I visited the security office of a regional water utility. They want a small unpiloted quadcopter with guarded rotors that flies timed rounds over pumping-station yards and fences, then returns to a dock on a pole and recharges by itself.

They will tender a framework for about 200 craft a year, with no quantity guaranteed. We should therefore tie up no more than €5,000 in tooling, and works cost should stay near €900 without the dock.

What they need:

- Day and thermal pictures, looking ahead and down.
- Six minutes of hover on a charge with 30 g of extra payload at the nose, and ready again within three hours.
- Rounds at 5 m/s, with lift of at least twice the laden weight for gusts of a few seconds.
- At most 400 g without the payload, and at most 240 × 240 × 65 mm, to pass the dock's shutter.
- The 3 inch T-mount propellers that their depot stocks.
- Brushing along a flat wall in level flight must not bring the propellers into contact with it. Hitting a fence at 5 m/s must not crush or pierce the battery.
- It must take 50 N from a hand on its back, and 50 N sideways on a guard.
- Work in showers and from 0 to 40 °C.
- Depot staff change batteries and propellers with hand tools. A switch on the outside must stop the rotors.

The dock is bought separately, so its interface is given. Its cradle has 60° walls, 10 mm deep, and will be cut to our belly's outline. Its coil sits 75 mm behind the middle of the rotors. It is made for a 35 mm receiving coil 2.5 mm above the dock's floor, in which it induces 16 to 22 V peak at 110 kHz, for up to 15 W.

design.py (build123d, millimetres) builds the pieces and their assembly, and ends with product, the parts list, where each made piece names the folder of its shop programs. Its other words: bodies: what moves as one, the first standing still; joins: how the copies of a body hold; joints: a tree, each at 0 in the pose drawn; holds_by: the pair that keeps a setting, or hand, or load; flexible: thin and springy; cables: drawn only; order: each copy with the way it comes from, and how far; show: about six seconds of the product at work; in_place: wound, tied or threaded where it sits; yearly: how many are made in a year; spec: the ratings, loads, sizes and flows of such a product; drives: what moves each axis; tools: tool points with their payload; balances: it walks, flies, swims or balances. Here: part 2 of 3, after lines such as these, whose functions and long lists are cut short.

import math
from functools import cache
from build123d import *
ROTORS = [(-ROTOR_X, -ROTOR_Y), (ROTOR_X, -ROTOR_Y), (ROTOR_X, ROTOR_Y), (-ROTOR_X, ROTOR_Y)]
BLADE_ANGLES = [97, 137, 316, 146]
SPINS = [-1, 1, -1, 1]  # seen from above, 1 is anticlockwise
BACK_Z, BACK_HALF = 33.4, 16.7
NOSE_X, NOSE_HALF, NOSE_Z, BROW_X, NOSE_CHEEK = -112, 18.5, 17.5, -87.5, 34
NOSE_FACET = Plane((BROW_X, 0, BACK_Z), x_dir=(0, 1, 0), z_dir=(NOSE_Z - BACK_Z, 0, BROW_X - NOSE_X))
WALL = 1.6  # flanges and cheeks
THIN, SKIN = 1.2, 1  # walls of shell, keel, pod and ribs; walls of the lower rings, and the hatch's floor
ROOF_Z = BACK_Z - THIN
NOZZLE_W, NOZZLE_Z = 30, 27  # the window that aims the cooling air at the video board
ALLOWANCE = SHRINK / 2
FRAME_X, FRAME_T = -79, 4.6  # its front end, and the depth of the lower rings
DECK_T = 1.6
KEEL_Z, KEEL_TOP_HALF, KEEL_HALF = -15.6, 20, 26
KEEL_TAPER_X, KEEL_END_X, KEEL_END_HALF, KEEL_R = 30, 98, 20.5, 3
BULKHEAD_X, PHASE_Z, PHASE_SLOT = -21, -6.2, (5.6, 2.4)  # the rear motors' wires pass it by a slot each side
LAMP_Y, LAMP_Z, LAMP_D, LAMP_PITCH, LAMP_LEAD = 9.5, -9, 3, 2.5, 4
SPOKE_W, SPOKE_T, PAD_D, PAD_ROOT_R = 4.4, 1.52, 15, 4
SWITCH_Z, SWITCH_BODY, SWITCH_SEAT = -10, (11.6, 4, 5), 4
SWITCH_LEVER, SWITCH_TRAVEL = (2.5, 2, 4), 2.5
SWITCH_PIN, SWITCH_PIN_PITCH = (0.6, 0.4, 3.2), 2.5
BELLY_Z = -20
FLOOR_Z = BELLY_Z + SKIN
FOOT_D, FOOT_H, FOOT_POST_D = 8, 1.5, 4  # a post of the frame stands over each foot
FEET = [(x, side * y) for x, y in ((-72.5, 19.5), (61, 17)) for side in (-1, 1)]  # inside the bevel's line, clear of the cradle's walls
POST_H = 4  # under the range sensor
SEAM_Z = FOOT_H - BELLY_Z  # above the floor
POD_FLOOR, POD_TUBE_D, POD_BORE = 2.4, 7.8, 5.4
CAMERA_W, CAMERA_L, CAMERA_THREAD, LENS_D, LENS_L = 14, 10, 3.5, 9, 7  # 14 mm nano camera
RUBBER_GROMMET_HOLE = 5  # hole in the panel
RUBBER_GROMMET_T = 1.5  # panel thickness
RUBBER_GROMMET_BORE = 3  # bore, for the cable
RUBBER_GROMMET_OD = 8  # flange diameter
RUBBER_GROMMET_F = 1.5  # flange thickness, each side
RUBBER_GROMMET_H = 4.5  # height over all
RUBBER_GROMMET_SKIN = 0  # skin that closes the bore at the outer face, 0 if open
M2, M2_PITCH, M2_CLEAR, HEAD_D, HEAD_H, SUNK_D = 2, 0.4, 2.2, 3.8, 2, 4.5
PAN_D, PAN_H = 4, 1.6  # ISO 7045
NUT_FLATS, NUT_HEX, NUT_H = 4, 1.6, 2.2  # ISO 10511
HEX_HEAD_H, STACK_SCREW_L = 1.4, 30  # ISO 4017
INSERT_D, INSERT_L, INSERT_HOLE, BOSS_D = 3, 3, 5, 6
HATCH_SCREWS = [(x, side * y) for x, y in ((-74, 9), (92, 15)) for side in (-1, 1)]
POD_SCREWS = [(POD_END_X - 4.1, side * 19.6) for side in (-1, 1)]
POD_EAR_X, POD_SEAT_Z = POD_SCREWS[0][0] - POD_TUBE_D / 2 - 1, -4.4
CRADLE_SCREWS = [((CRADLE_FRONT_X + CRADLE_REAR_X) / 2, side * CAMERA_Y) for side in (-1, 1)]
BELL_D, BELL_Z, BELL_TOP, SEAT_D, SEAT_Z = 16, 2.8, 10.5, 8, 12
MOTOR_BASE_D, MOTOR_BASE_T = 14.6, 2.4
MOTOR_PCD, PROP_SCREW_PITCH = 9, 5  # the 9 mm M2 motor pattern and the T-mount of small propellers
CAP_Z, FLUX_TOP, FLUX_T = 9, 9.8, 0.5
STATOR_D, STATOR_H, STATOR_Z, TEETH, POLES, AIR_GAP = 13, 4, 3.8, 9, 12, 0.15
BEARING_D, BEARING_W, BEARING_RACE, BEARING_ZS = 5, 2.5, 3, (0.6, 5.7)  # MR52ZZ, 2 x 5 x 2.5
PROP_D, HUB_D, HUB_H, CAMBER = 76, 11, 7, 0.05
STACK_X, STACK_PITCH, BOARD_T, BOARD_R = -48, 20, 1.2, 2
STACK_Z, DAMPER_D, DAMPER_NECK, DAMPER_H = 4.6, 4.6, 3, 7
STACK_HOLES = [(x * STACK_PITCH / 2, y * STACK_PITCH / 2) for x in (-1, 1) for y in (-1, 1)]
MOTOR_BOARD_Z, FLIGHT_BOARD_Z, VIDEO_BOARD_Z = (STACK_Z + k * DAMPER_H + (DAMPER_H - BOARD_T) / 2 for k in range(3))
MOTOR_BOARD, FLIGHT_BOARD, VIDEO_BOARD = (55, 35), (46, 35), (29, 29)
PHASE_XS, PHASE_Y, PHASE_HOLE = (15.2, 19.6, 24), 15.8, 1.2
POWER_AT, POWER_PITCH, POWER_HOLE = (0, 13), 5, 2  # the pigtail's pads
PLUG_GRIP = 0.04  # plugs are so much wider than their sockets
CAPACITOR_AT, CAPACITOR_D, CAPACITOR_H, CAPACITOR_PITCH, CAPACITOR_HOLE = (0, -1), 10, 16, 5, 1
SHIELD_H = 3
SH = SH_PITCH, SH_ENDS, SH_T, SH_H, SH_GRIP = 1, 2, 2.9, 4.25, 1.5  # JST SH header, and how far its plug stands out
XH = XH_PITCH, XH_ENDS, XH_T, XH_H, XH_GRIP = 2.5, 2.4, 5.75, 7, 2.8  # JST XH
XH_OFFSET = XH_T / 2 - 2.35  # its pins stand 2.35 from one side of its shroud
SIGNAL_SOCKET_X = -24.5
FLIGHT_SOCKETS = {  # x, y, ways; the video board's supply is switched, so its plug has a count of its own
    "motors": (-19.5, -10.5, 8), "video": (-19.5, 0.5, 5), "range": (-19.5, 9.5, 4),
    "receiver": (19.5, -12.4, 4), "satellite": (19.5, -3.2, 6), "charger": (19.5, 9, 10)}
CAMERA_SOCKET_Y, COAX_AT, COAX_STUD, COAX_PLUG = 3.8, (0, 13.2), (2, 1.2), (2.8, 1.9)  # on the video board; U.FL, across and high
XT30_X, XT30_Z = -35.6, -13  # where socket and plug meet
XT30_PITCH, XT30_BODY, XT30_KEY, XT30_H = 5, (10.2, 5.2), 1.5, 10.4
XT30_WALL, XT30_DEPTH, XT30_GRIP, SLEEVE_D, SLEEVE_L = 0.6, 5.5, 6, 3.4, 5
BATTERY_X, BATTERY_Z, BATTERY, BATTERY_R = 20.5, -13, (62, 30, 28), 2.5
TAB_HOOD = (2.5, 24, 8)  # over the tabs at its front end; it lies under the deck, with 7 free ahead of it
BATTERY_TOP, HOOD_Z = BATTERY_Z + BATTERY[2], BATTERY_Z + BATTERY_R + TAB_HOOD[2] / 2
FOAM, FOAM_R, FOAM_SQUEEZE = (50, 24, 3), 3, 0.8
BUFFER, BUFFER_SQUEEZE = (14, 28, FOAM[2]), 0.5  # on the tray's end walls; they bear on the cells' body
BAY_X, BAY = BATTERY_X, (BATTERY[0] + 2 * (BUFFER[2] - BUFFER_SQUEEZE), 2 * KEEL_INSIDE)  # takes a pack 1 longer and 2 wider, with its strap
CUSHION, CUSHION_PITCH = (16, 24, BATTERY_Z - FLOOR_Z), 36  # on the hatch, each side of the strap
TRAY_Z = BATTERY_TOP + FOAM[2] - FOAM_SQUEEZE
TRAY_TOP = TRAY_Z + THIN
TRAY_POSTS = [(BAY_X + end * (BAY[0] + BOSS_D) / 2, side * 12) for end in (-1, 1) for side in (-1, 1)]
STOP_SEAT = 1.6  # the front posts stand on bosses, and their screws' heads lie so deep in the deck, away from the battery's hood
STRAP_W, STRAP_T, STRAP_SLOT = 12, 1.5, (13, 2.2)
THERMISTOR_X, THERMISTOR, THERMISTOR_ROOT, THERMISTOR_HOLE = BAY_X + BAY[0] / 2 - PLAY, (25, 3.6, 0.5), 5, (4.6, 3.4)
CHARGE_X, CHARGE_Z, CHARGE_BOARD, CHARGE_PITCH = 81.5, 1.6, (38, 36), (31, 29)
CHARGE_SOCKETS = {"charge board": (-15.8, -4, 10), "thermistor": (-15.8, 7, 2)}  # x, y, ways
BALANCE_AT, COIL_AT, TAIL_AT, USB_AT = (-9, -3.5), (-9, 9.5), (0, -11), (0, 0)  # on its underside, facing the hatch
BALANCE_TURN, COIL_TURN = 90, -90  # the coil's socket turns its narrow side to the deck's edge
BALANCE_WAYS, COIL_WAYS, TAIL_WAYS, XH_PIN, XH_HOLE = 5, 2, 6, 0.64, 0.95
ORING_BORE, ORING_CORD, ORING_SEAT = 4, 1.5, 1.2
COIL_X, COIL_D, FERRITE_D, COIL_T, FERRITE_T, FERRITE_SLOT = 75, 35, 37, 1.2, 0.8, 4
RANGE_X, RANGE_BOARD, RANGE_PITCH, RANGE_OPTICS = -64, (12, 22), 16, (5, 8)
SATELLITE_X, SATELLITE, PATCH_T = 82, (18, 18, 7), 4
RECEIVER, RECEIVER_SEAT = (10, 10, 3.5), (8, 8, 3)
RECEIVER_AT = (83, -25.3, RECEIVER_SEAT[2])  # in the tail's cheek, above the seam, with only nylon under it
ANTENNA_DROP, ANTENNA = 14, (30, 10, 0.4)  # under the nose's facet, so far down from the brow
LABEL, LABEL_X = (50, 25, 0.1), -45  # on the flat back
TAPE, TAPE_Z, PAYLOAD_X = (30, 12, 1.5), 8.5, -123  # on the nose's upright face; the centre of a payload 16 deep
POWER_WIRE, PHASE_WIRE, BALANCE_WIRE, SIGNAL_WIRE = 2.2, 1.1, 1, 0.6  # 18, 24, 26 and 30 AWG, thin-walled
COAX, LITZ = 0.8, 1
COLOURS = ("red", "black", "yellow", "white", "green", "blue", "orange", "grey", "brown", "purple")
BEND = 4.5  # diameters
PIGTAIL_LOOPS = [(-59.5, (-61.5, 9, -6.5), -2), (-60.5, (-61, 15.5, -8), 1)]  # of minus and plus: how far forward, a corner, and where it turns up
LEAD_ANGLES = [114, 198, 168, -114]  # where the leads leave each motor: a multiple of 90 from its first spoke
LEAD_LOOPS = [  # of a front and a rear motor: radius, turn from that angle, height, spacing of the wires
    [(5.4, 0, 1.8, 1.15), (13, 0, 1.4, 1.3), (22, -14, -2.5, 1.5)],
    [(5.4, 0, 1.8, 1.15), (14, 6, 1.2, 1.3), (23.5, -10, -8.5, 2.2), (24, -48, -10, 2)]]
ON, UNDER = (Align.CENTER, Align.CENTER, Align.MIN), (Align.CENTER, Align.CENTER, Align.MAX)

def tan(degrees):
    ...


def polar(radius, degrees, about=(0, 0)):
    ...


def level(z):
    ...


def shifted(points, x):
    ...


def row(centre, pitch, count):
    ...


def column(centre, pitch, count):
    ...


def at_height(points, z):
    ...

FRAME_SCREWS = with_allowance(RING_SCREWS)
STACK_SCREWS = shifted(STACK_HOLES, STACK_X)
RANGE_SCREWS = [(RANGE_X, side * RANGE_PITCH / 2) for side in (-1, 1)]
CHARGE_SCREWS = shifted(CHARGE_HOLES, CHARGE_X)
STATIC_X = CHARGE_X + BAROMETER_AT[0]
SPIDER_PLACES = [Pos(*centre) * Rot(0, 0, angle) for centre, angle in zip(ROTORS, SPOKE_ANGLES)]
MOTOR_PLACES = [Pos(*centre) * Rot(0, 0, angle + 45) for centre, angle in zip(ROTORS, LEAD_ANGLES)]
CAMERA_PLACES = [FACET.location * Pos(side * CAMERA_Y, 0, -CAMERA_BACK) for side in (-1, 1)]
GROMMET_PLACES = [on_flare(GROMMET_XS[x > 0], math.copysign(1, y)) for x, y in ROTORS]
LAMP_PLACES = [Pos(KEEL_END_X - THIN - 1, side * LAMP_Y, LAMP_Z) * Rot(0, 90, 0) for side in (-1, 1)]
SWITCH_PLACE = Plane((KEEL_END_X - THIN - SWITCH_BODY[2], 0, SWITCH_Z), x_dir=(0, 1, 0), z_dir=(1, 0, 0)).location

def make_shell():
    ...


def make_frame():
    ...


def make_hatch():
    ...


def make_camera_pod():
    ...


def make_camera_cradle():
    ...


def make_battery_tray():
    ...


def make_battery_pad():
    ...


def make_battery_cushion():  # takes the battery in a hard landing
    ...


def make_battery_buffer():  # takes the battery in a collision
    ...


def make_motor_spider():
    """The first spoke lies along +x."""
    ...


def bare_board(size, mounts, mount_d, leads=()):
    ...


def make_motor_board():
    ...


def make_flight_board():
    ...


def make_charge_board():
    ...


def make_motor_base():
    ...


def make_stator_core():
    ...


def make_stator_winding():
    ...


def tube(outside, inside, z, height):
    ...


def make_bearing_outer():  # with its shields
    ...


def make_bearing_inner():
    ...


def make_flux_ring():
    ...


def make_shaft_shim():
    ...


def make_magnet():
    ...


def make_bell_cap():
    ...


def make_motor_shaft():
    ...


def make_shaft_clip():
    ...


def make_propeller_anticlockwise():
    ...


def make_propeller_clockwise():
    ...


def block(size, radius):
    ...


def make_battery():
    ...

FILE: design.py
def make_battery_strap():
    with BuildPart() as strap:
        with BuildSketch(Plane.YZ) as loop:
            with Locations((0, (BATTERY_Z + TRAY_TOP) / 2)):
                Rectangle(BATTERY[1] + 2 * STRAP_T, TRAY_TOP - BATTERY_Z + 2 * STRAP_T)
            fillet(loop.vertices().group_by(Axis.Y)[0], BATTERY_R + STRAP_T)
            fillet(loop.vertices().group_by(Axis.Y)[-1], STRAP_T)
            with Locations((0, BATTERY_Z - STRAP_T)):  # its ends lie on each other
                Rectangle(BATTERY[1] - 2 * BATTERY_R, STRAP_T, align=UNDER[1:])
            with BuildSketch(mode=Mode.SUBTRACT) as inside:
                with Locations((0, (BATTERY_Z + TRAY_TOP) / 2)):
                    Rectangle(BATTERY[1], TRAY_TOP - BATTERY_Z)
                fillet(inside.vertices().group_by(Axis.Y)[0], BATTERY_R)
        extrude(amount=STRAP_W / 2, both=True)
    return strap.part


def make_thermistor():
    """Its root is stuck under the tray's roof, and the pad presses its tip on the battery."""
    length, width, thickness = THERMISTOR
    drop = TRAY_Z - BATTERY_TOP - thickness
    top = [(0, 0), (-THERMISTOR_ROOT, 0), (-THERMISTOR_ROOT - 1.5 * drop, -drop), (-length, -drop)]
    with BuildPart() as film:
        with BuildSketch(Plane.XZ):
            Polygon(*top, *[(x, z - thickness) for x, z in reversed(top)], align=None)
        extrude(amount=width / 2, both=True)
    return film.part


def camera(lens_d):
    """Lens toward +z, a tapped hole in each side."""
    with BuildPart() as module:
        Box(CAMERA_W, CAMERA_W, CAMERA_L)
        chamfer(module.edges().filter_by(Axis.Z), 0.8)
        with Locations((0, 0, CAMERA_L / 2)):
            Cylinder(lens_d / 2 - 0.6, LENS_L, align=ON)
        with Locations((0, 0, CAMERA_L / 2 + LENS_L)):
            Cylinder(lens_d / 2, LENS_L / 2, align=UNDER)
            Cone(lens_d / 4, lens_d / 2 - 0.6, 0.8, align=UNDER, mode=Mode.SUBTRACT)
        with GridLocations(CAMERA_W, 0, 2, 1):
            Cylinder(M2 / 2, 2 * CAMERA_THREAD, rotation=(0, 90, 0), mode=Mode.SUBTRACT)
    return module.part


def make_day_camera():
    return camera(LENS_D)


def make_thermal_camera():
    return camera(LENS_D - 1)


def make_video_board():
    with BuildPart() as module:
        add(bare_board(VIDEO_BOARD, STACK_HOLES, DAMPER_NECK))
        between = STACK_PITCH - DAMPER_D - 1.4
        with BuildSketch(level(BOARD_T)):  # shield and heat spreader; the cameras' sockets lie ahead of it
            with Locations((VIDEO_BOARD[0] / 2, 0)):
                Rectangle(VIDEO_BOARD[0] - SH_H - 1, between, align=(Align.MAX, Align.CENTER))
            Rectangle(between, STACK_PITCH)
        extrude(amount=SHIELD_H)
        with Locations((*COAX_AT, BOARD_T)):
            Cylinder(COAX_STUD[0] / 2, COAX_STUD[1], align=ON)
    return module.part


def make_antenna_plug():
    with BuildPart() as plug:
        Cylinder(COAX_PLUG[0] / 2, COAX_PLUG[1], align=ON)
        with Locations((0, 0, COAX_PLUG[1])):  # its ferrule
            Box(COAX_PLUG[0], 1.5 * COAX, 1.5 * COAX, align=(Align.MAX, Align.CENTER, Align.MAX))
        Cylinder((COAX_STUD[0] - PLUG_GRIP) / 2, COAX_STUD[1], align=ON, mode=Mode.SUBTRACT)
        with PolarLocations(0, 2, 45, 180):  # slits make spring fingers of its collar
            Box(2 * COAX_PLUG[0], COAX / 2, COAX_STUD[1], align=ON, mode=Mode.SUBTRACT)
    return plug.part


def make_range_sensor():
    with BuildPart() as module:
        add(bare_board(RANGE_BOARD, shifted(RANGE_SCREWS, -RANGE_X), M2_CLEAR))
        Box(*RANGE_OPTICS, POST_H + SKIN / 2, align=UNDER)
    return module.part


def make_satellite_receiver():
    with BuildPart() as module:
        add(block((*SATELLITE[:2], SATELLITE[2] - PATCH_T), 1))
        with Locations((0, 0, SATELLITE[2] - PATCH_T)):
            add(block((SATELLITE[0] - 2, SATELLITE[1] - 2, PATCH_T), 2))
    return module.part


def make_control_receiver():
    return block(RECEIVER, 1)


def make_film_antenna():
    return block(ANTENNA, 1)


def make_warning_label():
    return block(LABEL, 2)


def make_payload_tape():
    return block(TAPE, 2)


def make_charging_coil():
    return tube(COIL_D, COIL_D / 2, 0, COIL_T)


def make_coil_ferrite():
    with BuildPart() as ferrite:
        add(tube(FERRITE_D, 5, COIL_T, FERRITE_T))
        with Locations((COIL_D / 4, 0)):  # the coil's ends come up through a slot
            Box(FERRITE_D, FERRITE_SLOT, FERRITE_D, align=(Align.MIN, Align.CENTER, Align.CENTER), mode=Mode.SUBTRACT)
    return ferrite.part


def make_capacitor():
    with BuildPart() as capacitor:
        Cylinder(CAPACITOR_D / 2, CAPACITOR_H, align=UNDER)
        fillet(capacitor.edges().filter_by(GeomType.CIRCLE), 0.6)
        with GridLocations(CAPACITOR_PITCH, 0, 2, 1):
            Cylinder(0.3, BOARD_T + 0.8, align=ON)
    return capacitor.part


def xt30_outline(inset):
    """Square at the plus end and chamfered at the minus end, so that it goes in one way only."""
    with BuildSketch() as outline:
        Rectangle(XT30_BODY[0] - 2 * inset, XT30_BODY[1] - 2 * inset)
        chamfer(outline.vertices().group_by(Axis.X)[0], XT30_KEY - inset / 2)
    return outline.sketch


def make_battery_socket():
    """Its mouth is at z = 0; the wires leave its back, out of sleeved solder cups."""
    with BuildPart() as socket:
        extrude(xt30_outline(0), amount=-XT30_H)
        extrude(xt30_outline(XT30_WALL), amount=-XT30_DEPTH, mode=Mode.SUBTRACT)
        with Locations(*at_height(row((0, 0), XT30_PITCH, 2), -XT30_H)):
            Cylinder(SLEEVE_D / 2, SLEEVE_L, align=UNDER)
    return socket.part


def make_battery_plug():
    with BuildPart() as plug:
        extrude(xt30_outline(0), amount=XT30_GRIP)
        extrude(xt30_outline(XT30_WALL - PLUG_GRIP / 2), amount=-XT30_DEPTH)
        with Locations(*at_height(row((0, 0), XT30_PITCH, 2), XT30_GRIP)):
            Cylinder(SLEEVE_D / 2, SLEEVE_L, align=ON)
    return plug.part


def plug_nose(series, ways, extra):
    pitch, _, thickness, height, _ = series
    with BuildPart() as nose:
        Box(ways * pitch + 0.6 + extra, thickness - 1.1 + extra, 0.7 * height, align=UNDER)
        Box(pitch, thickness / 2, 0.7 * height, align=(Align.CENTER, Align.MIN, Align.MAX))  # the key
    return nose.part


def header(series, ways):
    """A shrouded header along x, open at the top, with a slot for its plug's key."""
    pitch, ends, thickness, height, _ = series
    with BuildPart() as shroud:
        Box(ways * pitch + ends, thickness, height, align=ON)
        with Locations((0, 0, height)):
            add(plug_nose(series, ways, 0), mode=Mode.SUBTRACT)
    return shroud.part


def lead_plug(series, ways):
    pitch, ends, thickness, _, grip = series
    with BuildPart() as plug:
        add(plug_nose(series, ways, PLUG_GRIP))
        Box(ways * pitch + ends, thickness, grip, align=ON)
    return plug.part


def pinned_header(ways):
    with BuildPart() as socket:
        add(header(XH, ways))
        with Locations(*row((0, -XH_OFFSET), XH_PITCH, ways)):
            Box(XH_PIN, XH_PIN, BOARD_T + 1.2, align=UNDER)
    return socket.part


def make_switch_body():
    with BuildPart() as body:
        Box(*SWITCH_BODY, align=ON)
        with Locations((0, 0, SWITCH_BODY[2])):
            Box(SWITCH_LEVER[0] + SWITCH_TRAVEL, SWITCH_LEVER[1] + 0.2, 1, align=UNDER, mode=Mode.SUBTRACT)
        with GridLocations(SWITCH_PIN_PITCH, 0, 3, 1):
            Box(*SWITCH_PIN, align=UNDER)
    return body.part


def make_switch_lever():  # at "off"
    with BuildPart() as lever:
        with Locations((-SWITCH_TRAVEL / 2, 0, SWITCH_BODY[2] - 0.95)):
            Box(*SWITCH_LEVER[:2], SWITCH_LEVER[2] + 0.95, align=ON)
    return lever.part


def make_lamp():
    with BuildPart() as lamp:
        Cylinder(LAMP_D / 2, 5.2, align=ON)
        fillet(lamp.edges().group_by(Axis.Z)[-1], LAMP_D / 2 - 0.1)
        Cylinder(LAMP_D / 2 + 0.4, 1, align=ON)
        with GridLocations(LAMP_PITCH, 0, 2, 1):
            Box(0.5, 0.5, LAMP_LEAD, align=UNDER)
    return lamp.part


# Rubber parts and fasteners

def make_stack_damper():
    with BuildPart() as damper:
        Cylinder(DAMPER_D / 2, DAMPER_H)
        fillet(damper.edges().filter_by(GeomType.CIRCLE), 0.5)
        add(tube(DAMPER_D + 1, DAMPER_NECK, -BOARD_T / 2, BOARD_T), mode=Mode.SUBTRACT)
        Cylinder(M2 / 2, DAMPER_H, mode=Mode.SUBTRACT)
    return damper.part


def make_rubber_grommet_grommet():
    with BuildPart() as grommet:
        with Locations((0, 0, RUBBER_GROMMET_F / 2), (0, 0, -RUBBER_GROMMET_T - RUBBER_GROMMET_F / 2)):
            Cylinder(RUBBER_GROMMET_OD / 2, RUBBER_GROMMET_F)
        fillet(grommet.edges(), 0.4 * RUBBER_GROMMET_F)
        with Locations((0, 0, -RUBBER_GROMMET_T / 2)):
            Cylinder(RUBBER_GROMMET_HOLE / 2, RUBBER_GROMMET_T)  # the groove that the panel sits in
        with Locations((0, 0, RUBBER_GROMMET_F - RUBBER_GROMMET_SKIN)):
            Cylinder(RUBBER_GROMMET_BORE / 2, RUBBER_GROMMET_H - RUBBER_GROMMET_SKIN, align=(Align.CENTER, Align.CENTER, Align.MAX), mode=Mode.SUBTRACT)
        rims = grommet.edges().filter_by(GeomType.CIRCLE).filter_by(lambda e: abs(e.radius - RUBBER_GROMMET_BORE / 2) < 0.01).sort_by(Axis.Z)
        fillet(rims[:1] if RUBBER_GROMMET_SKIN else rims, 0.2 * RUBBER_GROMMET_F)
    return grommet.part


def make_o_ring():
    with BuildPart() as ring:
        Torus((ORING_BORE + ORING_CORD) / 2, ORING_CORD / 2)
    return ring.part


def make_foot():
    with BuildPart() as foot:
        Cone(0.42 * FOOT_D, FOOT_D / 2, FOOT_H, align=UNDER)
    return foot.part


def make_insert():
    return tube(INSERT_D, M2, -INSERT_L, INSERT_L)


def make_lock_nut():
    with BuildPart() as nut:
        with BuildSketch():
            RegularPolygon(NUT_FLATS / 2, 6, major_radius=False)
        extrude(amount=NUT_HEX)
        Cylinder(NUT_FLATS / 2 - 0.1, NUT_H, align=ON)
        fillet(nut.edges().group_by(Axis.Z)[-1], 0.3)
        Cylinder(M2 / 2, NUT_H, align=ON, mode=Mode.SUBTRACT)
    return nut.part


def cap_screw(length):
    with BuildPart() as screw:
        Cylinder(HEAD_D / 2, HEAD_H, align=ON)
        Cylinder(M2 / 2, length, align=UNDER)
        chamfer(screw.edges().group_by(Axis.Z)[0] + screw.edges().group_by(Axis.Z)[-1], 0.2)
        with BuildSketch(level(HEAD_H)):
            RegularPolygon(0.75, 6, major_radius=False)
        extrude(amount=-1.1, mode=Mode.SUBTRACT)
    return screw.part


def pan_screw(length):
    with BuildPart() as screw:
        Cylinder(PAN_D / 2, PAN_H, align=ON)
        fillet(screw.edges().group_by(Axis.Z)[-1], 0.8)
        Cylinder(M2 / 2, length, align=UNDER)
        chamfer(screw.edges().group_by(Axis.Z)[0], 0.2)
        with BuildSketch(level(PAN_H)):
            with PolarLocations(0, 2, 0, 180):
                Rectangle(M2, 0.5)
        extrude(amount=-1, mode=Mode.SUBTRACT)
    return screw.part


def make_stack_screw():  # threaded up to its head
    with BuildPart() as screw:
        with BuildSketch():
            RegularPolygon(NUT_FLATS / 2, 6, major_radius=False)
        extrude(amount=HEX_HEAD_H)
        Cylinder(M2 / 2, STACK_SCREW_L, align=UNDER)
        chamfer(screw.edges().group_by(Axis.Z)[0], 0.2)
    return screw.part


def sunk_screw(length):
    with BuildPart() as screw:
        Cone(M2 / 2, SUNK_D / 2, (SUNK_D - M2) / 2, align=UNDER)
        Cylinder(M2 / 2, length, align=UNDER)
        chamfer(screw.edges().group_by(Axis.Z)[0], 0.2)
        with BuildSketch():
            RegularPolygon(0.65, 6, major_radius=False)
        extrude(amount=-0.9, mode=Mode.SUBTRACT)
    return screw.part


# Places in the product

SEAM = Pos(0, 0, SEAM_Z)
FLIP = Rot(180, 0, 0)
POST_Z = FLOOR_Z + POST_H
MOTORS = [SEAM * place for place in MOTOR_PLACES]
BELLS = [SEAM * Pos(*centre) * Rot(0, 0, angle) for centre, angle in zip(ROTORS, BLADE_ANGLES)]
XT30_PLACE = Plane((XT30_X, 0, XT30_Z), x_dir=(0, 1, 0), z_dir=(1, 0, 0)).location
ACROSS, FORWARD = Rot(0, 0, 90), Pos(SH_H, 0, BOARD_T + SH_T / 2) * Rot(0, -90, 0) * Rot(0, 0, -90)  # a socket that stands, and one that lies with its mouth at x = 0
BALANCE_PLACE, COIL_PLACE = (Pos(CHARGE_X + x, y, CHARGE_Z) * FLIP * Rot(0, 0, turn) * Pos(0, XH_OFFSET) for (x, y), turn in ((BALANCE_AT, BALANCE_TURN), (COIL_AT, COIL_TURN)))
COAX_PLACE = Pos(STACK_X + COAX_AT[0], COAX_AT[1], VIDEO_BOARD_Z + BOARD_T)
ANTENNA_PLACE = NOSE_FACET.location * Pos(0, ANTENNA_DROP, -THIN - ANTENNA[2])
TAPE_PLACE = Plane((NOSE_X * (1 + ALLOWANCE), 0, TAPE_Z), x_dir=(0, 1, 0), z_dir=(-1, 0, 0)).location
SOCKETS = {  # place, ways, and what it is soldered to
    **{name: (Pos(STACK_X + x, y, FLIGHT_BOARD_Z + BOARD_T) * ACROSS, ways, "Flight board-1") for name, (x, y, ways) in FLIGHT_SOCKETS.items()},
    **{name: (Pos(CHARGE_X + x, y, CHARGE_Z + BOARD_T) * ACROSS, ways, "Charge board-1") for name, (x, y, ways) in CHARGE_SOCKETS.items()},
    "tail": (Pos(CHARGE_X + TAIL_AT[0], TAIL_AT[1], CHARGE_Z) * FLIP * ACROSS, TAIL_WAYS, "Charge board-1"),
    "motor board": (Pos(STACK_X + SIGNAL_SOCKET_X - SH_H / 2, 0, MOTOR_BOARD_Z) * FORWARD, FLIGHT_SOCKETS["motors"][2], "Motor board-1"),
    **{f"{name} input": (Pos(STACK_X - VIDEO_BOARD[0] / 2, side * CAMERA_SOCKET_Y, VIDEO_BOARD_Z) * FORWARD, 4, "Video board-1") for name, side in (("Day", -1), ("Thermal", 1))},
    **{f"{name} camera": (place * Pos(0, 0, -CAMERA_L / 2) * FLIP, 4, f"{name} camera-1") for name, place in zip(("Day", "Thermal"), CAMERA_PLACES)},
    "range sensor": (Pos(RANGE_X, 0, POST_Z + BOARD_T) * ACROSS, 4, "Range sensor-1"),
    "satellite receiver": (Pos(SATELLITE_X, 0, ROOF_Z - SATELLITE[2]) * FLIP * ACROSS, 6, "Satellite receiver-1"),
}
BUFFER_PLACES = [Pos(BAY_X + end * BAY[0] / 2, 0, BUFFER[0] / 2) * Rot(0, -90 * end, 0) for end in (-1, 1)]
WAYS = {2: "Two", 4: "Four", 5: "Five", 6: "Six", 8: "Eight", 10: "Ten"}


def down(points, z):
    return [SEAM * Pos(x, y, z) for x, y in points]


def up(points, z):
    return [place * FLIP for place in down(points, z)]


def sockets(ways):
    return [SEAM * place for place, n, _ in SOCKETS.values() if n == ways]


if __name__ == "__main__":
    motor_base, stator_core, winding, flux_ring, magnet = make_motor_base(), make_stator_core(), make_stator_winding(), make_flux_ring(), make_magnet()
    bearing_outer, bearing_inner, bell_cap = make_bearing_outer(), make_bearing_inner(), make_bell_cap()
    motor_shaft, shaft_shim, shaft_clip = make_motor_shaft(), make_shaft_shim(), make_shaft_clip()
    clockwise, anticlockwise = make_propeller_clockwise(), make_propeller_anticlockwise()
    insert, damper, grommet, foot, lamp = make_insert(), make_stack_damper(), make_rubber_grommet_grommet(), make_foot(), make_lamp()
    m2x4, m2x5, m2x10 = (cap_screw(length) for length in (4, 5, 10))
    pan_m2x8, cushion, buffer, spider = pan_screw(8), make_battery_cushion(), make_battery_buffer(), make_motor_spider()
    sunk_m2x6, sunk_m2x8, stack_screw, lock_nut = sunk_screw(6), sunk_screw(8), make_stack_screw(), make_lock_nut()
    header_2, header_4, header_5, header_6, header_8, header_10 = (header(SH, ways) for ways in WAYS)
    plug_2, plug_4, plug_5, plug_6, plug_8, plug_10 = (lead_plug(SH, ways) for ways in WAYS)
    assembly = Compound(children=[
        SEAM * make_frame(),  # Frame-1
        SEAM * make_shell(),  # Shell-1
        SEAM * make_hatch(),  # Hatch-1
        SEAM * make_camera_pod(),  # Camera pod-1
        SEAM * make_camera_cradle(),  # Camera cradle-1
        SEAM * make_battery_tray(),  # Battery tray-1
        SEAM * Pos(BATTERY_X, 0, TRAY_Z - FOAM[2]) * make_battery_pad(),  # Battery pad-1
        *[place * cushion for place in down(row((BATTERY_X, 0), CUSHION_PITCH, 2), FLOOR_Z)],  # Battery cushion
        *[SEAM * place * buffer for place in BUFFER_PLACES],  # Battery buffer
        *[SEAM * place * Pos(0, 0, -SPOKE_T) * spider for place in SPIDER_PLACES],  # Motor spider
        SEAM * Pos(STACK_X, 0, MOTOR_BOARD_Z) * make_motor_board(),  # Motor board-1
        SEAM * Pos(STACK_X, 0, FLIGHT_BOARD_Z) * make_flight_board(),  # Flight board-1
        SEAM * Pos(CHARGE_X, 0, CHARGE_Z) * make_charge_board(),  # Charge board-1
        *[place * motor_base for place in MOTORS],  # Motor base
        *[place * stator_core for place in MOTORS],  # Stator core
        *[place * winding for place in MOTORS],  # Stator winding
        *[place * Pos(0, 0, z) * bearing_outer for place in MOTORS for z in BEARING_ZS],  # Bearing outer ring
        *[place * Pos(0, 0, z) * bearing_inner for place in BELLS for z in BEARING_ZS],  # Bearing inner ring
        *[place * motor_shaft for place in BELLS],  # Motor shaft
        *[place * shaft_shim for place in BELLS],  # Shaft shim
        *[place * shaft_clip for place in BELLS],  # Shaft clip
        *[place * bell_cap for place in BELLS],  # Bell cap
        *[place * flux_ring for place in BELLS],  # Flux ring

        *[place * Rot(0, 0, 360 / POLES * k) * magnet for place in BELLS for k in range(POLES)],  # Magnet
        *[place * Pos(0, 0, SEAT_Z) * clockwise for place, spin in zip(BELLS, SPINS) if spin < 0],  # Clockwise propeller
        *[place * Pos(0, 0, SEAT_Z) * anticlockwise for place, spin in zip(BELLS, SPINS) if spin > 0],  # Anticlockwise propeller
        *[place * Pos(side * PROP_SCREW_PITCH / 2, 0, SEAT_Z + HUB_H) * m2x10 for place in BELLS for side in (-1, 1)],  # Propeller screw
        *[place * Pos(*polar(MOTOR_PCD / 2, 90 * k), -SPOKE_T) * FLIP * m2x4 for place in MOTORS for k in range(4)],  # Motor screw
        SEAM * Pos(BATTERY_X, 0, BATTERY_Z) * make_battery(),  # Battery-1
        SEAM * Pos(BATTERY_X, 0, 0) * make_battery_strap(),  # Battery strap-1
        SEAM * XT30_PLACE * make_battery_socket(),  # Battery socket-1
        SEAM * XT30_PLACE * make_battery_plug(),  # Battery plug-1
        SEAM * Pos(THERMISTOR_X, 0, TRAY_Z) * make_thermistor(),  # Thermistor-1
        SEAM * SWITCH_PLACE * make_switch_body(),  # Main switch-1
        SEAM * SWITCH_PLACE * make_switch_lever(),  # Switch lever-1
        SEAM * Pos(STACK_X + CAPACITOR_AT[0], CAPACITOR_AT[1], MOTOR_BOARD_Z) * make_capacitor(),  # Capacitor-1
        SEAM * BALANCE_PLACE * pinned_header(BALANCE_WAYS),  # Balance socket-1
        SEAM * BALANCE_PLACE * Pos(0, 0, XH_H) * lead_plug(XH, BALANCE_WAYS),  # Balance plug-1
        SEAM * COIL_PLACE * pinned_header(COIL_WAYS),  # Coil socket-1
        SEAM * COIL_PLACE * Pos(0, 0, XH_H) * lead_plug(XH, COIL_WAYS),  # Coil plug-1
        *[place * header_2 for place in sockets(2)],  # Two-way socket
        *[place * header_4 for place in sockets(4)],  # Four-way socket
        *[place * header_5 for place in sockets(5)],  # Five-way socket
        *[place * header_6 for place in sockets(6)],  # Six-way socket
        *[place * header_8 for place in sockets(8)],  # Eight-way socket
        *[place * header_10 for place in sockets(10)],  # Ten-way socket
        *[place * Pos(0, 0, SH_H) * plug_2 for place in sockets(2)],  # Two-way plug
        *[place * Pos(0, 0, SH_H) * plug_4 for place in sockets(4)],  # Four-way plug
        *[place * Pos(0, 0, SH_H) * plug_5 for place in sockets(5)],  # Five-way plug
        *[place * Pos(0, 0, SH_H) * plug_6 for place in sockets(6)],  # Six-way plug
        *[place * Pos(0, 0, SH_H) * plug_8 for place in sockets(8)],  # Eight-way plug
        *[place * Pos(0, 0, SH_H) * plug_10 for place in sockets(10)],  # Ten-way plug
        SEAM * Pos(STACK_X, 0, VIDEO_BOARD_Z) * make_video_board(),  # Video board-1
        SEAM * CAMERA_PLACES[0] * make_day_camera(),  # Day camera-1
        SEAM * CAMERA_PLACES[1] * make_thermal_camera(),  # Thermal camera-1
        SEAM * Pos(RANGE_X, 0, POST_Z) * make_range_sensor(),  # Range sensor-1
        SEAM * Pos(SATELLITE_X, 0, ROOF_Z - SATELLITE[2]) * make_satellite_receiver(),  # Satellite receiver-1
        SEAM * Pos(*RECEIVER_AT) * make_control_receiver(),  # Control receiver-1
        SEAM * ANTENNA_PLACE * make_film_antenna(),  # Film antenna-1
        SEAM * Pos(LABEL_X, 0, BACK_Z) * make_warning_label(),  # Warning label-1
        SEAM * TAPE_PLACE * make_payload_tape(),  # Payload tape-1
        SEAM * COAX_PLACE * make_antenna_plug(),  # Antenna plug-1
        SEAM * Pos(COIL_X, 0, FLOOR_Z) * make_charging_coil(),  # Charging coil-1
        SEAM * Pos(COIL_X, 0, FLOOR_Z) * make_coil_ferrite(),  # Coil ferrite-1
        *[SEAM * place * lamp for place in LAMP_PLACES],  # Tail lamp
        *[SEAM * place * grommet for place in GROMMET_PLACES],  # Grommet
        SEAM * Pos(STATIC_X, 0, CHARGE_Z - ORING_SEAT / 2) * make_o_ring(),  # Barometer seal-1
        *[place * damper for k in range(3) for place in down(STACK_SCREWS, STACK_Z + (k + 0.5) * DAMPER_H)],  # Stack damper
        *[place * foot for place in down(FEET, BELLY_Z)],  # Foot
        *[place * insert for place in up(FRAME_SCREWS + POD_SCREWS, 0)],  # Shell insert
        *[place * insert for place in down(STACK_SCREWS, STACK_Z) + down(CHARGE_SCREWS, CHARGE_Z) + up(HATCH_SCREWS, KEEL_Z)],  # Frame insert
        *[place * insert for place in up(TRAY_POSTS[:2], STOP_SEAT) + up(TRAY_POSTS[2:], 0)],  # Tray insert
        *[place * insert for place in down(RANGE_SCREWS, POST_Z)],  # Hatch insert
        *[place * insert for place in up(CRADLE_SCREWS, BELLY_Z + POD_FLOOR)],  # Cradle insert
        *[place * pan_m2x8 for place in up(FRAME_SCREWS, -FRAME_T)],  # Frame screw
        *[place * stack_screw for place in up(STACK_SCREWS, -DECK_T)],  # Stack screw
        *[place * lock_nut for place in down(STACK_SCREWS, STACK_Z + 3 * DAMPER_H)],  # Stack nut
        *[place * sunk_m2x6 for place in up(TRAY_POSTS[:2], STOP_SEAT - DECK_T)],  # Stop screw
        *[place * m2x5 for place in up(TRAY_POSTS[2:], -DECK_T)],  # Tray screw
        *[place * m2x4 for place in down(CHARGE_SCREWS, CHARGE_Z + BOARD_T) + down(RANGE_SCREWS, POST_Z + BOARD_T)],  # Board screw
        *[SEAM * place * Rot(0, 90 * side, 0) * Pos(0, 0, CAMERA_W / 2 + WALL) * m2x4 for place, side in zip(CAMERA_PLACES, (-1, 1))],  # Camera screw
        *[place * sunk_m2x6 for place in up(CRADLE_SCREWS, BELLY_Z)],  # Cradle screw
        *[place * sunk_m2x8 for place in up(POD_SCREWS, POD_SEAT_Z)],  # Pod screw
        *[place * sunk_m2x8 for place in up(HATCH_SCREWS, BELLY_Z)],  # Hatch screw
    ])


# Wiring

def cable(d, finish, *corners):
    """A lead from corner to corner, each turn rounded to BEND diameters where its legs allow."""
    corners = [Vector(c) + Vector(0, 0, SEAM_Z) for c in corners]
    legs = [b - a for a, b in zip(corners, corners[1:])]
    through = [(corners[0], legs[0])]
    for k, (corner, into, out) in enumerate(zip(corners[1:], legs, legs[1:])):
        room = min(into.length * (0.95 if k == 0 else 0.49), out.length * (0.95 if k == len(legs) - 2 else 0.49))
        reach = min(room, max(BEND * d * tan(into.get_angle(out) / 2), BEND * d))
        through += [(corner - into.normalized() * reach, into), (corner + out.normalized() * reach, out)]
    through.append((corners[-1], legs[-1]))
    return {"d": d, "finish": finish, "through": [["airframe", [round(v, 2) for v in p], [round(v, 3) for v in way.normalized()]] for p, way in through]}


def phase_lead(rotor, k):
    """Wire k of a motor: a free loop under the ring, through the grommet, along the keel and up into its pad."""
    # Silicone in the grommet holds the three wires against a pull
    (x, y), lane = ROTORS[rotor], k - 1
    side, end = math.copysign(1, y), math.copysign(1, x)
    loop = [polar(radius, LEAD_ANGLES[rotor] - side * turn + lane * math.degrees(spread / radius), (x, y)) + (z,) for radius, turn, z, spread in LEAD_LOOPS[x > 0]]
    outer, inner = ((GROMMET_PLACES[rotor] * Pos(0.55 * (-1) ** k, 0.64 * lane * -side, s)).position for s in (7.5, -7))
    pad = (STACK_X + end * PHASE_XS[k if x < 0 else 2 - k], side * PHASE_Y)
    z = PHASE_Z - 1.2 * lane
    rise = (inner.X - (16 if x > 0 else 11), inner.Y, z)
    return cable(PHASE_WIRE, "black rubber", *loop, outer, inner, rise, (*pad, z), (*pad, MOTOR_BOARD_Z + BOARD_T))


def plug_tail(name, rise):
    """Where a lead leaves its plug, and a corner so much further on."""
    return [(SOCKETS[name][0] * Pos(0, 0, SH_H + SH_GRIP + s)).position for s in (0, rise)]


def loom(d, colours, corners, first_row, last_row=None):
    """A wire for each way, fanned out at the plugs and bunched between them. A row is the step from one way of a plug to the next."""
    corners = [Vector(c) for c in corners]
    legs = [(b - a).normalized() for a, b in zip(corners, corners[1:])]
    across, frames = first_row, []
    for along in [*[(a + b).normalized() for a, b in zip(legs, legs[1:])], legs[-1]]:
        across = (across - along * across.dot(along)).normalized()
        frames.append((along, across))
    twist = across.get_signed_angle(last_row, along) if last_row else 0
    wires = []
    for way, colour in enumerate(colours):
        lane = way - (len(colours) - 1) / 2
        steps = [(across * 0.6 * lane + along.cross(across) * 0.55 * (-1) ** way).rotate(Axis((0, 0, 0), along), twist * k / (len(frames) - 1)) * d
                 for k, (along, across) in enumerate(frames)]
        steps = [first_row * lane, *steps[:-1], last_row * lane if last_row else steps[-1]]
        wires.append(cable(d, f"{colour} rubber", *[corner + step for corner, step in zip(corners, steps)]))
    return wires


def signal_lead(name, rise, corners, far_plug=None, far_rise=0):
    """From a plug, by its corners, to a module or to a second plug."""
    rows = [SOCKETS[plug][0].x_axis.direction * SH_PITCH for plug in (name, far_plug) if plug]
    far = reversed(plug_tail(far_plug, far_rise)) if far_plug else []
    return loom(SIGNAL_WIRE, COLOURS[:SOCKETS[name][1]], [*plug_tail(name, rise), *corners, *far], *rows)


def tail_leads():
    """From the tail's plug, in the order of its ways: to the left lamp, and round the USB plug's room to the switch and the right lamp. A link joins the lamps' cathodes."""
    left, right = ([(place * Pos(side * LAMP_PITCH / 2, 0, -LAMP_LEAD)).position for side in (1, -1)] for place in LAMP_PLACES)
    switch = [(SWITCH_PLACE * Pos(pin * SWITCH_PIN_PITCH, 0, -SWITCH_PIN[2])).position for pin in (0, -1, 1)]  # common, "off" and "on"; sleeved and potted
    link_x, link_z = left[1].X - 4, left[1].Z + 2
    leads = [cable(SIGNAL_WIRE, "black rubber", left[1], (link_x, left[1].Y, link_z), (link_x, right[1].Y, link_z), right[1])]
    for way, (end, (x, y)) in enumerate(zip([*left, *switch, right[0]], column((CHARGE_X + TAIL_AT[0], TAIL_AT[1]), SH_PITCH, TAIL_WAYS))):
        turn_x, z = end.X - (2.2 if end in switch else 3.5) - 0.7 * (way % 2), end.Z + (LAMP_PITCH if end in right else 0)
        round_usb = [(turn_x, y + 2, z), (turn_x, 3, z)][:(end in switch) + 2 * (end in right)]
        leads.append(cable(SIGNAL_WIRE, f"{COLOURS[way]} rubber", (x, y, CHARGE_Z - SH_H - SH_GRIP), (x, y, z), *round_usb, (turn_x, end.Y, end.Z), end))
    return leads


def battery_leads():
    """The pair runs forward from the hood to its plug, and the balance lead from under the hood along the keel; the pigtail loops up to the motor board."""
    face_x, sleeve_x = BATTERY_X - BATTERY[0] / 2 - TAB_HOOD[0], XT30_X + XT30_GRIP + SLEEVE_L
    hood_x, reach = face_x + TAB_HOOD[0] / 2, (face_x - sleeve_x) / 3
    balance, lane_y, lane_z = (BALANCE_PLACE * Pos(0, 0, XH_H + XH_GRIP)).position, -19.5, -16
    leads = loom(BALANCE_WIRE, ("black", "white", "yellow", "blue", "red"), [
        (hood_x, -8, HOOD_Z - TAB_HOOD[2] / 2), (hood_x, -8, lane_z), (hood_x, lane_y, lane_z), (42, lane_y, lane_z), (54, -17, -12),
        (60, balance.Y, -13), (balance.X, balance.Y, -14), balance], Vector(0, BALANCE_WIRE, 0), Vector(0, XH_PITCH, 0))
    for side, colour, loop in zip((-1, 1), ("black rubber", "red rubber"), PIGTAIL_LOOPS):
        y, pad = side * XT30_PITCH / 2, (STACK_X + POWER_AT[0] + side * POWER_PITCH / 2, POWER_AT[1])
        leads += [cable(POWER_WIRE, colour, (face_x, y, HOOD_Z), (face_x - reach, y, HOOD_Z), (sleeve_x + reach, y, XT30_Z), (sleeve_x, y, XT30_Z)),
                  cable(POWER_WIRE, colour, (XT30_X - XT30_H - SLEEVE_L, y, XT30_Z), (loop[0], y, XT30_Z), loop[1], (*pad, loop[2]), (*pad, MOTOR_BOARD_Z + BOARD_T))]
    return leads


def coil_leads():
    """Up through the ferrite's slot, and round in a loop to the plug."""
    plug, z = (COIL_PLACE * Pos(0, 0, XH_H + XH_GRIP)).position, FLOOR_Z + COIL_T + LITZ / 2
    return [cable(LITZ, "copper", (COIL_X + COIL_D / 2 - 1, y, z), (87, y, z), (79, y, -14.5), (58 + y, y, -14.5), (58 + y, 15 - y, -14.5),
                  (plug.X, plug.Y - side * XH_PITCH / 2, -14.5), plug - Vector(0, side * XH_PITCH / 2, 0)) for side, y in ((-1, 0.3), (1, 1.4))]


def antenna_lead():
    start, end = (COAX_PLACE * Pos(-COAX_PLUG[0], 0, COAX_PLUG[1] - 0.75 * COAX)).position, (ANTENNA_PLACE * Pos(0, 0, -COAX / 2)).position
    brow, z = (ANTENNA_PLACE * Pos(0, -ANTENNA[1], -COAX / 2)).position, ROOF_Z - 2
    return cable(COAX, "grey plastic", start, (-76, start.Y, start.Z), (-76, start.Y, z), (-54, start.Y, z), (-54, 5, z), (-80, 5, z), brow, end)


def wiring():
    """The leads to the hatch, the pod and the shell lie in loops, so that each comes 40 mm off before it is unplugged."""
    video_x, lane_z, thermistor_z = STACK_X - 4, NOZZLE_Z - 2, TRAY_Z - SIGNAL_WIRE / 2
    return [
        *[phase_lead(rotor, k) for rotor in range(4) for k in range(3)], *battery_leads(), *coil_leads(), *tail_leads(), antenna_lead(),
        *signal_lead("motors", 5, [(-83, -10.5, 26.5), (-83, -3, 16)], "motor board", 7),
        *signal_lead("video", 9, [(video_x, 0, ROOF_Z - 2), (video_x, 0, VIDEO_BOARD_Z + BOARD_T + SHIELD_H)]),
        *signal_lead("range", 5, [(-78, 9.5, 26.5), (-78, 9, 4), (-71, 2, 3), (-70, -1, -5), (-67, -11.5, -6), (-46, -11, -6), (-46, -10, -14), (-56, -9, -12), (-58, -3, -4)], "range sensor", 4.5),
        *signal_lead("satellite", 3.5, [(56, -3, lane_z), (70, -9, 22), (100, -9, 22), (100, -3, 13)], "satellite receiver", 7),
        *signal_lead("receiver", 3.5, [(-18, -11, lane_z), (60, -13, 23), (RECEIVER_AT[0] - 3, RECEIVER_AT[1], 14), (RECEIVER_AT[0] - 3, RECEIVER_AT[1], RECEIVER_AT[2] + RECEIVER[2])]),
        *signal_lead("charger", 3.5, [(-16, 8, lane_z - 1), (44, 8, 23), (58, -1, 21.5)], "charge board", 12),
        *loom(SIGNAL_WIRE, COLOURS[:2], [*plug_tail("thermistor", 7), (60, 0, thermistor_z - 1), (THERMISTOR_X, 0, thermistor_z)], *[Vector(0, SH_PITCH, 0)] * 2),
        *[wire for name, side in (("Day", -1), ("Thermal", 1))
          for wire in signal_lead(f"{name} input", 24, [(-103, side * 12, 15), (-93, side * 21, 11), (-83, side * 16, 11)], f"{name} camera", 4.5)],
    ]


def copies(name, first, last=None):
    return [f"{name}-{n}" for n in range(first, (last or first) + 1)]


def share(name, each, rotor):
    """The copies of a piece that belong to one rotor."""
    return copies(name, each * rotor + 1, each * (rotor + 1))


def tapped(start, end):
    return {"male": False, "d": M2, "pitch": M2_PITCH, "from": list(start), "to": list(end)}


def put(names, way, travel):
    return {"put": names, "from": list(way), "travel": travel}


def fixed_motor_parts(rotor):
    return [c for name, each in (("Motor base", 1), ("Stator core", 1), ("Stator winding", 1), ("Bearing outer ring", 2)) for c in share(name, each, rotor)]


def turning_motor_parts(rotor):
    parts = (("Bell cap", 1), ("Flux ring", 1), ("Magnet", POLES), ("Motor shaft", 1), ("Bearing inner ring", 2), ("Shaft shim", 1), ("Shaft clip", 1))
    return [c for name, each in parts for c in share(name, each, rotor)]


def connector(name, kind):
    """The copy of a socket or plug, by the name of its lead."""
    ways = SOCKETS[name][1]
    number = [key for key, (_, n, _) in SOCKETS.items() if n == ways].index(name) + 1
    return f"{WAYS[ways]}-way {kind}-{number}"


def sockets_on(host):
    return [connector(name, "socket") for name, (_, _, on) in SOCKETS.items() if on == host]


def plug_in(*names):
    return put([connector(name, "plug") for name in names], SOCKETS[names[0]][0].z_axis.direction, 6)


def with_sockets(name, way):
    """A module as it is sold, with its sockets on"""
    return {"group": name.lower(), "steps": [{"put": [f"{name}-1"]}, put(sockets_on(f"{name}-1"), way, 10)]}


ABOVE, BELOW = (0, 0, 1), (0, 0, -1)
ROTOR_NAMES = ["front left rotor", "rear left rotor", "rear right rotor", "front right rotor"]
PROPELLERS = ["Clockwise propeller-1", "Anticlockwise propeller-1", "Clockwise propeller-2", "Anticlockwise propeller-2"]
INSERTS = {"Shell": ("Shell-1", 14), "Frame": ("Frame-1", 12), "Tray": ("Battery tray-1", 4), "Hatch": ("Hatch-1", 2), "Cradle": ("Camera cradle-1", 2)}
MOTOR = "brushless outrunner motor 1304, 4000 KV, 16.8 V 9 A, shaft 1.5"
COIL = "wireless charging receiver coil 35 mm on ferrite, 22 uH, 15 W"
SWITCH = "slide switch SPDT, 11.6 x 4, 2.5 mm travel, lever 4"
BLACK, BLUE = "#33363b plastic", "clear #2f9bea plastic"

product = {
    "name": "Ducted patrol quadcopter",
    "yearly": 200,
    "balances": True,
    "pieces": {
        "Frame": {"folder": "frame", "material": "PA12", "finish": BLACK},
        "Shell": {"folder": "shell", "material": "ASA", "finish": BLACK},
        "Hatch": {"folder": "hatch", "material": "ASA", "finish": BLACK},
        "Camera pod": {"folder": "camera_pod", "material": "ASA", "finish": "#c9cacb plastic"},
        "Camera cradle": {"folder": "camera_cradle", "material": "ASA", "finish": BLACK},
        "Battery tray": {"folder": "battery_tray", "material": "ASA", "finish": BLACK},
        "Battery pad": {"folder": "battery_pad", "material": "foam", "finish": "black foam"},
        "Battery cushion": {"folder": "battery_cushion", "material": "foam", "finish": "black foam"},
        "Battery buffer": {"folder": "battery_buffer", "material": "foam", "finish": "black foam"},
        "Motor spider": {"folder": "motor_spider", "material": "aluminium 6061-T6", "finish": "black anodised"},
        "Motor board": {"folder": "motor_board", "material": "FR4", "finish": "black plastic"},
        "Flight board": {"folder": "flight_board", "material": "FR4", "finish": "black plastic"},
        "Charge board": {"folder": "charge_board", "material": "FR4", "finish": "green plastic"},
        "Motor base": {"bought": MOTOR, "material": "aluminium 6061-T6", "finish": "black anodised", "grams": 0.9,
                       "threads": [tapped((*polar(MOTOR_PCD / 2, 90 * k), 0), (*polar(MOTOR_PCD / 2, 90 * k), MOTOR_BASE_T)) for k in range(4)]},
        "Stator core": {"bought": MOTOR, "material": "electrical steel M270-35A", "finish": "green paint", "grams": 1.6},
        "Stator winding": {"bought": MOTOR, "material": "copper", "finish": "copper", "grams": 1},
        "Bearing outer ring": {"bought": MOTOR, "material": "bearing steel 100Cr6", "finish": "steel", "grams": 0.13},
        "Bearing inner ring": {"bought": MOTOR, "material": "bearing steel 100Cr6", "finish": "steel", "grams": 0.06},
        "Motor shaft": {"bought": MOTOR, "material": "stainless steel 420", "finish": "steel", "grams": 0.37},
        "Shaft shim": {"bought": MOTOR, "material": "brass C260", "finish": "brass", "grams": 0.01},
        "Shaft clip": {"bought": MOTOR, "material": "spring steel", "finish": "blackened steel", "grams": 0.03},
        "Bell cap": {"bought": MOTOR, "material": "aluminium 6061-T6", "finish": "copper", "grams": 0.7,
                     "threads": [tapped((side * PROP_SCREW_PITCH / 2, 0, SEAT_Z), (side * PROP_SCREW_PITCH / 2, 0, CAP_Z)) for side in (-1, 1)]},
        "Flux ring": {"bought": MOTOR, "material": "steel DC01", "finish": "#1d1d20 paint", "grams": 1.3},
        "Magnet": {"bought": MOTOR, "material": "neodymium N52", "finish": "nickel", "grams": 0.08},
        "Clockwise propeller": {"bought": "three-blade propeller 3 x 3 inch, T-mount, clockwise", "material": "PC", "finish": BLUE, "grams": 1.5},
        "Anticlockwise propeller": {"bought": "three-blade propeller 3 x 3 inch, T-mount, anticlockwise", "material": "PC", "finish": BLUE, "grams": 1.5},
        "Battery": {"bought": "lithium polymer battery 4S 14.8 V 850 mAh 75C, with a 20 mm XT30 lead and a 120 mm balance lead at one end", "finish": "#3c4f78 plastic", "grams": 92},
        "Battery strap": {"bought": "hook-and-loop battery strap 12 x 150", "material": "fabric", "finish": "red fabric", "grams": 1},
        "Battery socket": {"bought": "Amass XT30U-M connector on a pigtail, 30 A, 40 A for bursts", "material": "PA6", "finish": "yellow plastic", "grams": 0.8},
        "Battery plug": {"bought": "Amass XT30U-F plug, 30 A, 40 A for bursts", "material": "PA6", "finish": "yellow plastic", "grams": 1},
        "Capacitor": {"bought": "electrolytic capacitor 470 uF 35 V, low ESR, 10 x 16", "finish": "#17493a plastic", "grams": 1.8},
        "Balance socket": {"bought": "JST XH header, 5 ways", "material": "PA6", "finish": "white plastic", "grams": 0.4},
        "Balance plug": {"bought": "JST XH plug, 5 ways", "material": "PA6", "finish": "white plastic", "grams": 0.3},
        "Coil socket": {"bought": "JST XH header, 2 ways", "material": "PA6", "finish": "white plastic", "grams": 0.2},
        "Coil plug": {"bought": "JST XH plug, 2 ways", "material": "PA6", "finish": "white plastic", "grams": 0.15},
        # Those on the motor board and the video board are the side-entry kind
        **{f"{word}-way socket": {"bought": f"JST SH header, {ways} ways", "material": "PA6", "finish": "#e8dfc8 plastic", "grams": round(0.04 + 0.01 * ways, 2)} for ways, word in WAYS.items()},
        **{f"{word}-way plug": {"bought": f"JST SH plug, {ways} ways", "material": "PA6", "finish": "white plastic", "grams": round(0.01 * ways, 2)} for ways, word in WAYS.items()},
        "Antenna plug": {"bought": "U.FL coaxial plug", "material": "phosphor bronze", "finish": "brass", "grams": 0.05},
        "Thermistor": {"bought": "film thermistor NTC 10k, B 3435, 25 x 3.6", "finish": "#c8841e plastic", "grams": 0.1},
        "Main switch": {"bought": SWITCH, "material": "zinc steel", "finish": "zinc steel", "grams": 0.51},
        "Switch lever": {"bought": SWITCH, "material": "pom", "finish": "black plastic", "grams": 0.04},
        "Video board": {"bought": "two-camera video encoder and radio module, 20 x 20 mount, 5 V 4 W", "finish": "aluminium", "grams": 6},
        "Day camera": {"bought": "nano camera module 14 mm, 1080p, USB, 5 V 0.4 W", "finish": "black plastic", "grams": 2,
                       "threads": [tapped((side * CAMERA_W / 2, 0, 0), (side * (CAMERA_W / 2 - CAMERA_THREAD), 0, 0)) for side in (-1, 1)]},
        "Thermal camera": {"bought": "thermal camera module 14 mm, 160 x 120, USB, 5 V 0.2 W", "finish": "#55585e plastic", "grams": 2,
                           "threads": [tapped((side * CAMERA_W / 2, 0, 0), (side * (CAMERA_W / 2 - CAMERA_THREAD), 0, 0)) for side in (-1, 1)]},
        "Range sensor": {"bought": "time-of-flight range sensor module, 4 m, I2C, 5 V 0.1 W", "finish": "#22252a plastic", "grams": 1},
        "Satellite receiver": {"bought": "GNSS receiver module with patch antenna and compass, 18 x 18, 5 V 0.2 W", "finish": "#c9a98a plastic", "grams": 4.8},
        "Control receiver": {"bought": "2.4 GHz control receiver module with chip antenna, varnished, 5 V 0.3 W", "finish": "green plastic", "grams": 0.6},
        "Film antenna": {"bought": "self-adhesive 5 GHz film antenna with coaxial lead", "finish": "black plastic", "grams": 0.5},
        "Warning label": {"bought": "self-adhesive outdoor label 50 x 25, warning against reaching over the rotors", "finish": "yellow plastic", "grams": 0.2},
        "Payload tape": {"bought": "self-adhesive hook tape 30 x 12, with a loop side for the payload", "material": "fabric", "finish": "black fabric", "grams": 0.5},
        "Charging coil": {"bought": COIL, "material": "copper", "finish": "copper", "grams": 3},
        "Coil ferrite": {"bought": COIL, "material": "ferrite", "finish": "dark grey plastic", "grams": 3},
        "Tail lamp": {"bought": "LED 3", "finish": "red plastic"},
        "Grommet": {"bought": "rubber grommet for a 5 mm hole, 5 x 3, 1.5 mm panel", "material": "rubber", "finish": "black rubber", "grams": 0.19, "flexible": True},
        "Stack damper": {"bought": "silicone damping grommet M2 for a 3 mm hole, 7 high", "material": "silicone", "finish": "#2f6fd0 rubber", "grams": 0.08},
        "Barometer seal": {"bought": "ORING 4x1.5"},
        "Foot": {"bought": "FOOT 8x1.5"},
        **{f"{host} insert": {"bought": "INSERT M2x3"} for host in INSERTS},
        # The screws have a locking patch of nylon, since liquid threadlocker crazes PC and ASA, and go in at 0.06 N m
        "Propeller screw": {"bought": "ISO4762 M2x10", "finish": "blackened steel"},
        "Motor screw": {"bought": "ISO4762 M2x4", "finish": "blackened steel"},
        "Frame screw": {"bought": "ISO7045 M2x8", "finish": "blackened steel"},
        "Stack screw": {"bought": "ISO4017 M2x30", "finish": "blackened steel"},
        "Stack nut": {"bought": "ISO10511 M2"},
        "Stop screw": {"bought": "ISO10642 M2x6", "finish": "blackened steel"},
        "Tray screw": {"bought": "ISO4762 M2x5", "finish": "blackened steel"},
        "Board screw": {"bought": "ISO4762 M2x4", "finish": "blackened steel"},
        "Camera screw": {"bought": "ISO4762 M2x4", "finish": "blackened steel"},
        "Cradle screw": {"bought": "ISO10642 M2x6", "finish": "blackened steel"},
        "Pod screw": {"bought": "ISO10642 M2x8", "finish": "blackened steel"},
        "Hatch screw": {"bought": "ISO10642 M2x8", "finish": "blackened steel"},
    },
    "bodies": {
        "airframe": ["Frame-1"],
        "switch lever": ["Switch lever-1"],
        **{name: [*turning_motor_parts(k), PROPELLERS[k], *share("Propeller screw", 2, k)] for k, name in enumerate(ROTOR_NAMES)},
    },
    "joins": [
        *[[insert, host, "press"] for name, (host, count) in INSERTS.items() for insert in copies(f"{name} insert", 1, count)],  # knurled and melted in
        *[[foot, "Hatch-1", "glue"] for foot in copies("Foot", 1, 4)],
        *[[lamp, "Frame-1", "glue"] for lamp in copies("Tail lamp", 1, 2)],
        *[[cushion, "Hatch-1", "glue"] for cushion in copies("Battery cushion", 1, 2)],
        *[[buffer, "Battery tray-1", "glue"] for buffer in copies("Battery buffer", 1, 2)],
        *[[spider, "Frame-1", "glue"] for spider in copies("Motor spider", 1, 4)],  # its feet are bedded in epoxy in their pockets, which the shell closes
        ["Battery pad-1", "Battery tray-1", "glue"], ["Thermistor-1", "Battery tray-1", "glue"],
        ["Control receiver-1", "Frame-1", "glue"], ["Main switch-1", "Frame-1", "glue"],
        ["Satellite receiver-1", "Shell-1", "glue"], ["Film antenna-1", "Shell-1", "glue"], ["Charging coil-1", "Hatch-1", "glue"],
        ["Warning label-1", "Shell-1", "glue"], ["Payload tape-1", "Shell-1", "glue"],
        ["Battery strap-1", "Battery tray-1", "glue"], ["Battery strap-1", "Battery-1", "tie"],  # closed by hook and loop
        ["Capacitor-1", "Motor board-1", "solder"],  # and bedded in silicone
        ["Balance socket-1", "Charge board-1", "solder"], ["Coil socket-1", "Charge board-1", "solder"],
        *[[connector(name, "socket"), host, "solder"] for name, (_, _, host) in SOCKETS.items()],
        ["Battery plug-1", "Frame-1", "snap"],
        # The plugs hold by their spring contacts and pull out by hand
        *[[f"{name} plug-1", f"{name} socket-1", "press"] for name in ("Battery", "Balance", "Coil")], ["Antenna plug-1", "Video board-1", "press"],
        *[[connector(name, "plug"), connector(name, "socket"), "press"] for name in SOCKETS],
    ],
    "joints": [
        *[{"name": name, "type": "hinge", "on": "airframe", "moves": name, "at": [*centre, SEAM_Z], "axis": [0, 0, 1]} for name, centre in zip(ROTOR_NAMES, ROTORS)],
        {"name": "main switch", "type": "slide", "on": "airframe", "moves": "switch lever", "at": [KEEL_END_X, 0, SEAM_Z + SWITCH_Z], "axis": [0, 1, 0],
         "range": [0, SWITCH_TRAVEL], "holds_by": ["Main switch-1", "Switch lever-1"]},
    ],
    # 2.4 mN m an ampere: 6 A for good and 9 A at the peak. The flight board caps each motor at 11 V, which is
    # 8.25 V of back-EMF at 33,000 rpm with the propeller on, and 9 A through 0.3 ohm
    "drives": [{"joint": name, "by": [f"Stator core-{k + 1}", f"Flux ring-{k + 1}"], "rated": 0.014, "peak": 0.021, "speed": 198000} for k, name in enumerate(ROTOR_NAMES)],
    "tools": [{"on": "Shell-1", "at": [PAYLOAD_X, 0, SEAM_Z + TAPE_Z], "payload_kg": 0.03}],
    # Rails
    #   14.8 V, 7 A in laden hover and 29 A at full thrust (4 x 11 V x 9 A out of 13.6 V): battery > 18 AWG silicone pair > XT30 > 30 A fuse > shunt > bridges.
    #       The flight board reads the shunt, and holds the current under 30 A, and under 20 A after 5 s
    #   14.8 V switched, 0.6 A: 1.5 A fuse > transistor on the motor board > gate drivers, its 3.3 V converter and, by the eight-way lead and a diode, the flight board
    #   3.3 V, 20 mA and 0.2 A with the buzzer: step-down converter on the motor board > its four controllers, the shunt's amplifier and the buzzer
    #   5 V, 1.1 A of 2: step-down converter on the flight board > range sensor, both receivers, and through a switch
    #       the video board with its cameras, which is off whenever the rotors stand, as their wash cools it
    #   3.3 V, 0.2 A: regulator on the flight board > controller, gyro and, by the ten-way lead, the lamps
    #   3.3 V, 1 mA: the cell monitor's regulator on the charge board > barometer
    #   24 V, 0.47 A (11.3 W): coil > litz pair > bridge on the charge board, which shorts the coil above 24.3 V and frees it at 22.5 V. From that:
    #       by the ten-way lead and a diode, the flight board (1.8 W), so that in the dock only the idle motor board (10 mA) hangs on the battery;
    #       the charger, 16.8 V, 0.5 A > transistor > 2 A fuse > balance lead > cells, with pre-charge and an end of charge at 50 mA.
    #       It runs only while the flight board allows it through the cell monitor: until the cells are full, for 3 h at most, and again under 4 V a cell
    #   Return: the XT30's minus. The signal ground meets the balance lead's minus only through a 0.12 A resettable fuse of 1.5 ohm
    # Drivers and inputs
    #   each motor, 9 A at the peak: a 20 A bridge on the motor board, by three 24 AWG wires through a grommet; its speed is read
    #       from back-EMF and the bridge brakes it, so there is no encoder or brake; a stalled one is cut; throttle by the eight-way lead
    #   day and thermal camera: video board, by a four-way lead each; video board: UART 3, five-way lead; film antenna: coaxial lead
    #   satellite receiver: UART 6, and its compass I2C, six-way lead; control receiver: UART 1, four-way lead; range sensor: I2C, four-way lead
    #   cell monitor and barometer (I2C), USB socket with its TVS array and boot button (used with the hatch off): on the charge board, ten-way lead; "docked" is the 24 V in it
    #   thermistor, pressed on the battery: the charger, which works from 0 to 45 C only; two-way lead
    #   main switch and tail lamps: six-way plug on the charge board, and on through the ten-way and eight-way leads
    # Stop
    #   The main switch closes to run: at "on" it ties the run line through 1k to the balance lead's plus, at "off" to ground.
    #   "Off" always cuts the switched rail, and with it the gate drive of all four bridges. An open line, a pulled plug or a battery under 14 V cuts it
    #   with the rotors at rest; while they turn, a latch of 470 ohm on the motor board keeps it on, which no leak over 1k undoes.
    #   With the rail cut, charger and cell monitor are off the battery too: it gives under 10 uA at "off", and 30 uA at "on" once it is flat.
    #   The remote motor cut and "docked" shut the bridges. On a lost link or a low battery the craft hovers, flies home and lands.
    #   The XT30 and the balance plug under the hatch isolate the battery for service.
    # Dock, a product of its own: its beacon stands ahead of the cameras and guides the craft in, and its pushers bring it over a cradle
    #   with 60 degree walls, 10 deep and 0.5 clear of the belly. Its coil lies under the craft's and induces 16 to 22 V peak at 110 kHz.
    "cables": wiring(),
    "order": [
        {"put": ["Frame-1"]},
        put(copies("Frame insert", 1, 8) + ["Control receiver-1", "Barometer seal-1"], ABOVE, 10),
        put(copies("Frame insert", 9, 12), BELOW, 10),
